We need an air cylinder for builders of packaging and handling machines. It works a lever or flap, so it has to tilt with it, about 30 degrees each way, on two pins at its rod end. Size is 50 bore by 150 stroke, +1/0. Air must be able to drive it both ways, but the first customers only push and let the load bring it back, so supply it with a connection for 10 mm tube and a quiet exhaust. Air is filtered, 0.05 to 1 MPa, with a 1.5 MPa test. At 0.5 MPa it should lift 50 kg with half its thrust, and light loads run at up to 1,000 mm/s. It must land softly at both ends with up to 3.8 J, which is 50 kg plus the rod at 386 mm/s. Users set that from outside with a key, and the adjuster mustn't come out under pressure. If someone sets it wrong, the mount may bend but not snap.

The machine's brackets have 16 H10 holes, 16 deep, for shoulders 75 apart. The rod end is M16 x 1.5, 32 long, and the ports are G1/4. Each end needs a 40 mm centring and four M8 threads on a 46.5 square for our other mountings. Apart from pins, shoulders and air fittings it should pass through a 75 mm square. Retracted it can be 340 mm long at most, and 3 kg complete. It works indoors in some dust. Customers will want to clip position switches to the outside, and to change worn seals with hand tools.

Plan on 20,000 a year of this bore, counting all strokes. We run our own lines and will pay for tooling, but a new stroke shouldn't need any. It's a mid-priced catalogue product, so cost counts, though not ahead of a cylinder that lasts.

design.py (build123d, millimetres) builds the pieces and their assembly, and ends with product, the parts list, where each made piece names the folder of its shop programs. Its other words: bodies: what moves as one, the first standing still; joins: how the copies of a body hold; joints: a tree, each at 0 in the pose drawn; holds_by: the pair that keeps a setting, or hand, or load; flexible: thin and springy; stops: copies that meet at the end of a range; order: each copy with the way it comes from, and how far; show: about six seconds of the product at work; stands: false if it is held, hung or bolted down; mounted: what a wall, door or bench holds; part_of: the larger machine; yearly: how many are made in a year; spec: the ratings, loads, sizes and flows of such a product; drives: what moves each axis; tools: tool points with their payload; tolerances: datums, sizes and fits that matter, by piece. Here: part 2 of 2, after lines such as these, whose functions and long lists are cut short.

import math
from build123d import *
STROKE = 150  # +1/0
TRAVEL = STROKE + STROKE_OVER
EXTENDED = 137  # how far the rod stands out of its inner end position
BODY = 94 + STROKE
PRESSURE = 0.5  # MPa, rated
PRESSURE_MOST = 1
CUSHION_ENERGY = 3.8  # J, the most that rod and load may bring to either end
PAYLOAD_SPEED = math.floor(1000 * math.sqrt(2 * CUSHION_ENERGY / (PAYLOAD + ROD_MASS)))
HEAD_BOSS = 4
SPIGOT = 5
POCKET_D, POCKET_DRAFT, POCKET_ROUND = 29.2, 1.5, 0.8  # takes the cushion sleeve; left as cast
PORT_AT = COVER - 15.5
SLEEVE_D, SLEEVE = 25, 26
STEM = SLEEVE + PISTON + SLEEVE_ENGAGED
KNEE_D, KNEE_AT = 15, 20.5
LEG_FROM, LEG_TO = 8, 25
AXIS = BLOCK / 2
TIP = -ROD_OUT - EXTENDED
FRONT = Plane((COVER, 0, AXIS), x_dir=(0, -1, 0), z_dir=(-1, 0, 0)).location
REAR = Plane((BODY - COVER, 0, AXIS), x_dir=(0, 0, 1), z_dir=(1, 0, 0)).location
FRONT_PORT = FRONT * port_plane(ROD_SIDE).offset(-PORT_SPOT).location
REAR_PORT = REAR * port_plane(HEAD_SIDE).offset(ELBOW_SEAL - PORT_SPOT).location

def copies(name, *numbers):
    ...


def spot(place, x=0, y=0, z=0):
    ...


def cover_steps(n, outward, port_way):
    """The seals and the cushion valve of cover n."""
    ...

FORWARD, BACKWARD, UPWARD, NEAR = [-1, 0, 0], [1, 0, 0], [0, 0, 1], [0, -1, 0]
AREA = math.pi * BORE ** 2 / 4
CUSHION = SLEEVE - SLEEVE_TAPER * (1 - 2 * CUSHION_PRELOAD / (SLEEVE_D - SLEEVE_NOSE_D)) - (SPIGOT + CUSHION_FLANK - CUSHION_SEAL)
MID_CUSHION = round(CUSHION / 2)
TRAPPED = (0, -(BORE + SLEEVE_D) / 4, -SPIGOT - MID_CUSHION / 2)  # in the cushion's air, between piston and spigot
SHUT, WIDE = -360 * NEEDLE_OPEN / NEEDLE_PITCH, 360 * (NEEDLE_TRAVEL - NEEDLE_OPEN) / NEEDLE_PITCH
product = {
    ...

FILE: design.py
    "order": [
        {"put": ["Head cover-1"]},
        *cover_steps(2, BACKWARD, NEAR),
        {"put": ["Barrel-1"], "from": FORWARD, "travel": 20},
        {"group": "piston rod", "steps": [
            {"put": ["Piston rod-1"]},
            {"put": ["Cushion sleeve-1"], "from": BACKWARD, "travel": STEM + 5},
            {"put": ["Piston gasket-1"], "from": BACKWARD, "travel": STEM},
            {"group": "piston", "steps": [
                {"put": ["Piston-1"]},
                {"put": ["Magnet-1"], "from": BACKWARD, "travel": 20},
                {"put": ["Piston seal-1"], "from": FORWARD, "travel": 15},
                {"put": ["Wear ring-1"], "from": BACKWARD, "travel": 15}]},
            {"put": ["@piston"], "from": BACKWARD, "travel": STEM},
            {"put": ["Tapped cushion sleeve-1"], "from": BACKWARD, "travel": 30}]},
        {"put": ["@piston rod"], "from": FORWARD, "travel": 90},
        {"group": "rod cover", "steps": [
            {"put": ["Rod cover-1"]},
            {"put": ["Bush-1"], "from": BACKWARD, "travel": 50},
            {"put": ["Rod seal-1"], "from": FORWARD, "travel": 15},
            *cover_steps(1, FORWARD, UPWARD)]},
        {"put": ["@rod cover"], "from": FORWARD, "travel": 245},
        {"put": copies("Tie rod", 1, 2, 3, 4), "from": BACKWARD, "travel": 240},
        {"put": copies("Tie-rod nut", 1, 2, 3, 4), "from": FORWARD, "travel": 45},
        {"put": copies("Tie-rod nut", 5, 6, 7, 8), "from": BACKWARD, "travel": 35},
        {"put": ["Trunnion-1"], "from": FORWARD, "travel": 210},
        {"put": copies("Lock washer", 1, 2, 3, 4), "from": FORWARD, "travel": 20},
        {"put": copies("Trunnion screw", 1, 2, 3, 4), "from": FORWARD, "travel": 50},
        {"put": ["Rod nut-1"], "from": FORWARD, "travel": 40},
        {"put": ["Silencer-1", "Silencer disc-1"], "from": UPWARD, "travel": 15},
        {"put": ["Elbow stud-1", "Elbow seal-1", "Elbow body-1", "Release ring-1"], "from": NEAR, "travel": 15},
    ],
    "show": [
        {"move": {"rod.slide": CUSHION - EXTENDED}, "seconds": 0.9},
        {"move": {"rod.slide": -EXTENDED}, "seconds": 0.7},
        {"move": {"rod.slide": TRAVEL - CUSHION - EXTENDED}, "seconds": 0.9},
        {"move": {"rod.slide": TRAVEL - EXTENDED}, "seconds": 0.7},
        {"move": {"rod.turn": 120, "front cushion": SHUT / 2, "rear cushion": SHUT / 2}, "seconds": 1},
        {"move": {"rod.slide": -EXTENDED}, "seconds": 1},
        {"move": {"rod.slide": 0}, "seconds": 1},
    ],
    "stands": False,
    "part_of": "machine with two pivot brackets, whose lever or flap it moves",
    "mounted": ["Trunnion-1"],  # not bolted down: the whole cylinder swings on its two pins in the machine's brackets, as far as the lever leads it
    "spec": {
        "grams": 2500,
        "size": [BODY + HEAD_BOSS - TIP, None, None],
        "mates": [["Piston rod-1", "M16x1.5"], ["Rod cover-1", "G1/4"], ["Head cover-1", "G1/4"], ["Head cover-1", "holes 46.5"]],
        "cushions": {"joules": CUSHION_ENERGY, "mm_per_s_with_payload": PAYLOAD_SPEED},
        "work": [{"drive": "rod.slide", "by": "fluid", "out": "rod.slide", "travel": STROKE, "newtons": round(0.9 * AREA * PRESSURE), "rated": round(AREA * PRESSURE)}],
        "loads": [{"in": "Barrel-1", "bar": 15}, {"on": "Piston rod-1", "newtons": round(AREA * PRESSURE_MOST), "way": BACKWARD, "at": [TIP, 0, AXIS]}],
        "flows": [{"of": "air", "bar": 10, "in": spot(REAR_PORT, x=LEG_TO, z=KNEE_AT), "out": spot(REAR, z=-2 * SPIGOT), "bore": 6},
                  {"of": "air", "bar": 10, "in": spot(FRONT_PORT), "out": spot(FRONT, y=(SLEEVE_D + POCKET_D) / 4, z=PORT_AT)},
                  # The cushion air passes each needle through a ring gap of 0.36 at the most
                  {"of": "air", "bar": 10, "in": spot(FRONT, *TRAPPED), "out": spot(FRONT_PORT),
                   "open": {"rod.slide": TRAVEL - EXTENDED - MID_CUSHION, "front cushion": WIDE}, "shut": {"rod.slide": TRAVEL - EXTENDED - MID_CUSHION, "front cushion": SHUT}},
                  {"of": "air", "bar": 10, "in": spot(REAR, *TRAPPED), "out": spot(REAR_PORT),
                   "open": {"rod.slide": MID_CUSHION - EXTENDED, "rear cushion": WIDE}, "shut": {"rod.slide": MID_CUSHION - EXTENDED, "rear cushion": SHUT}}],
    },
}
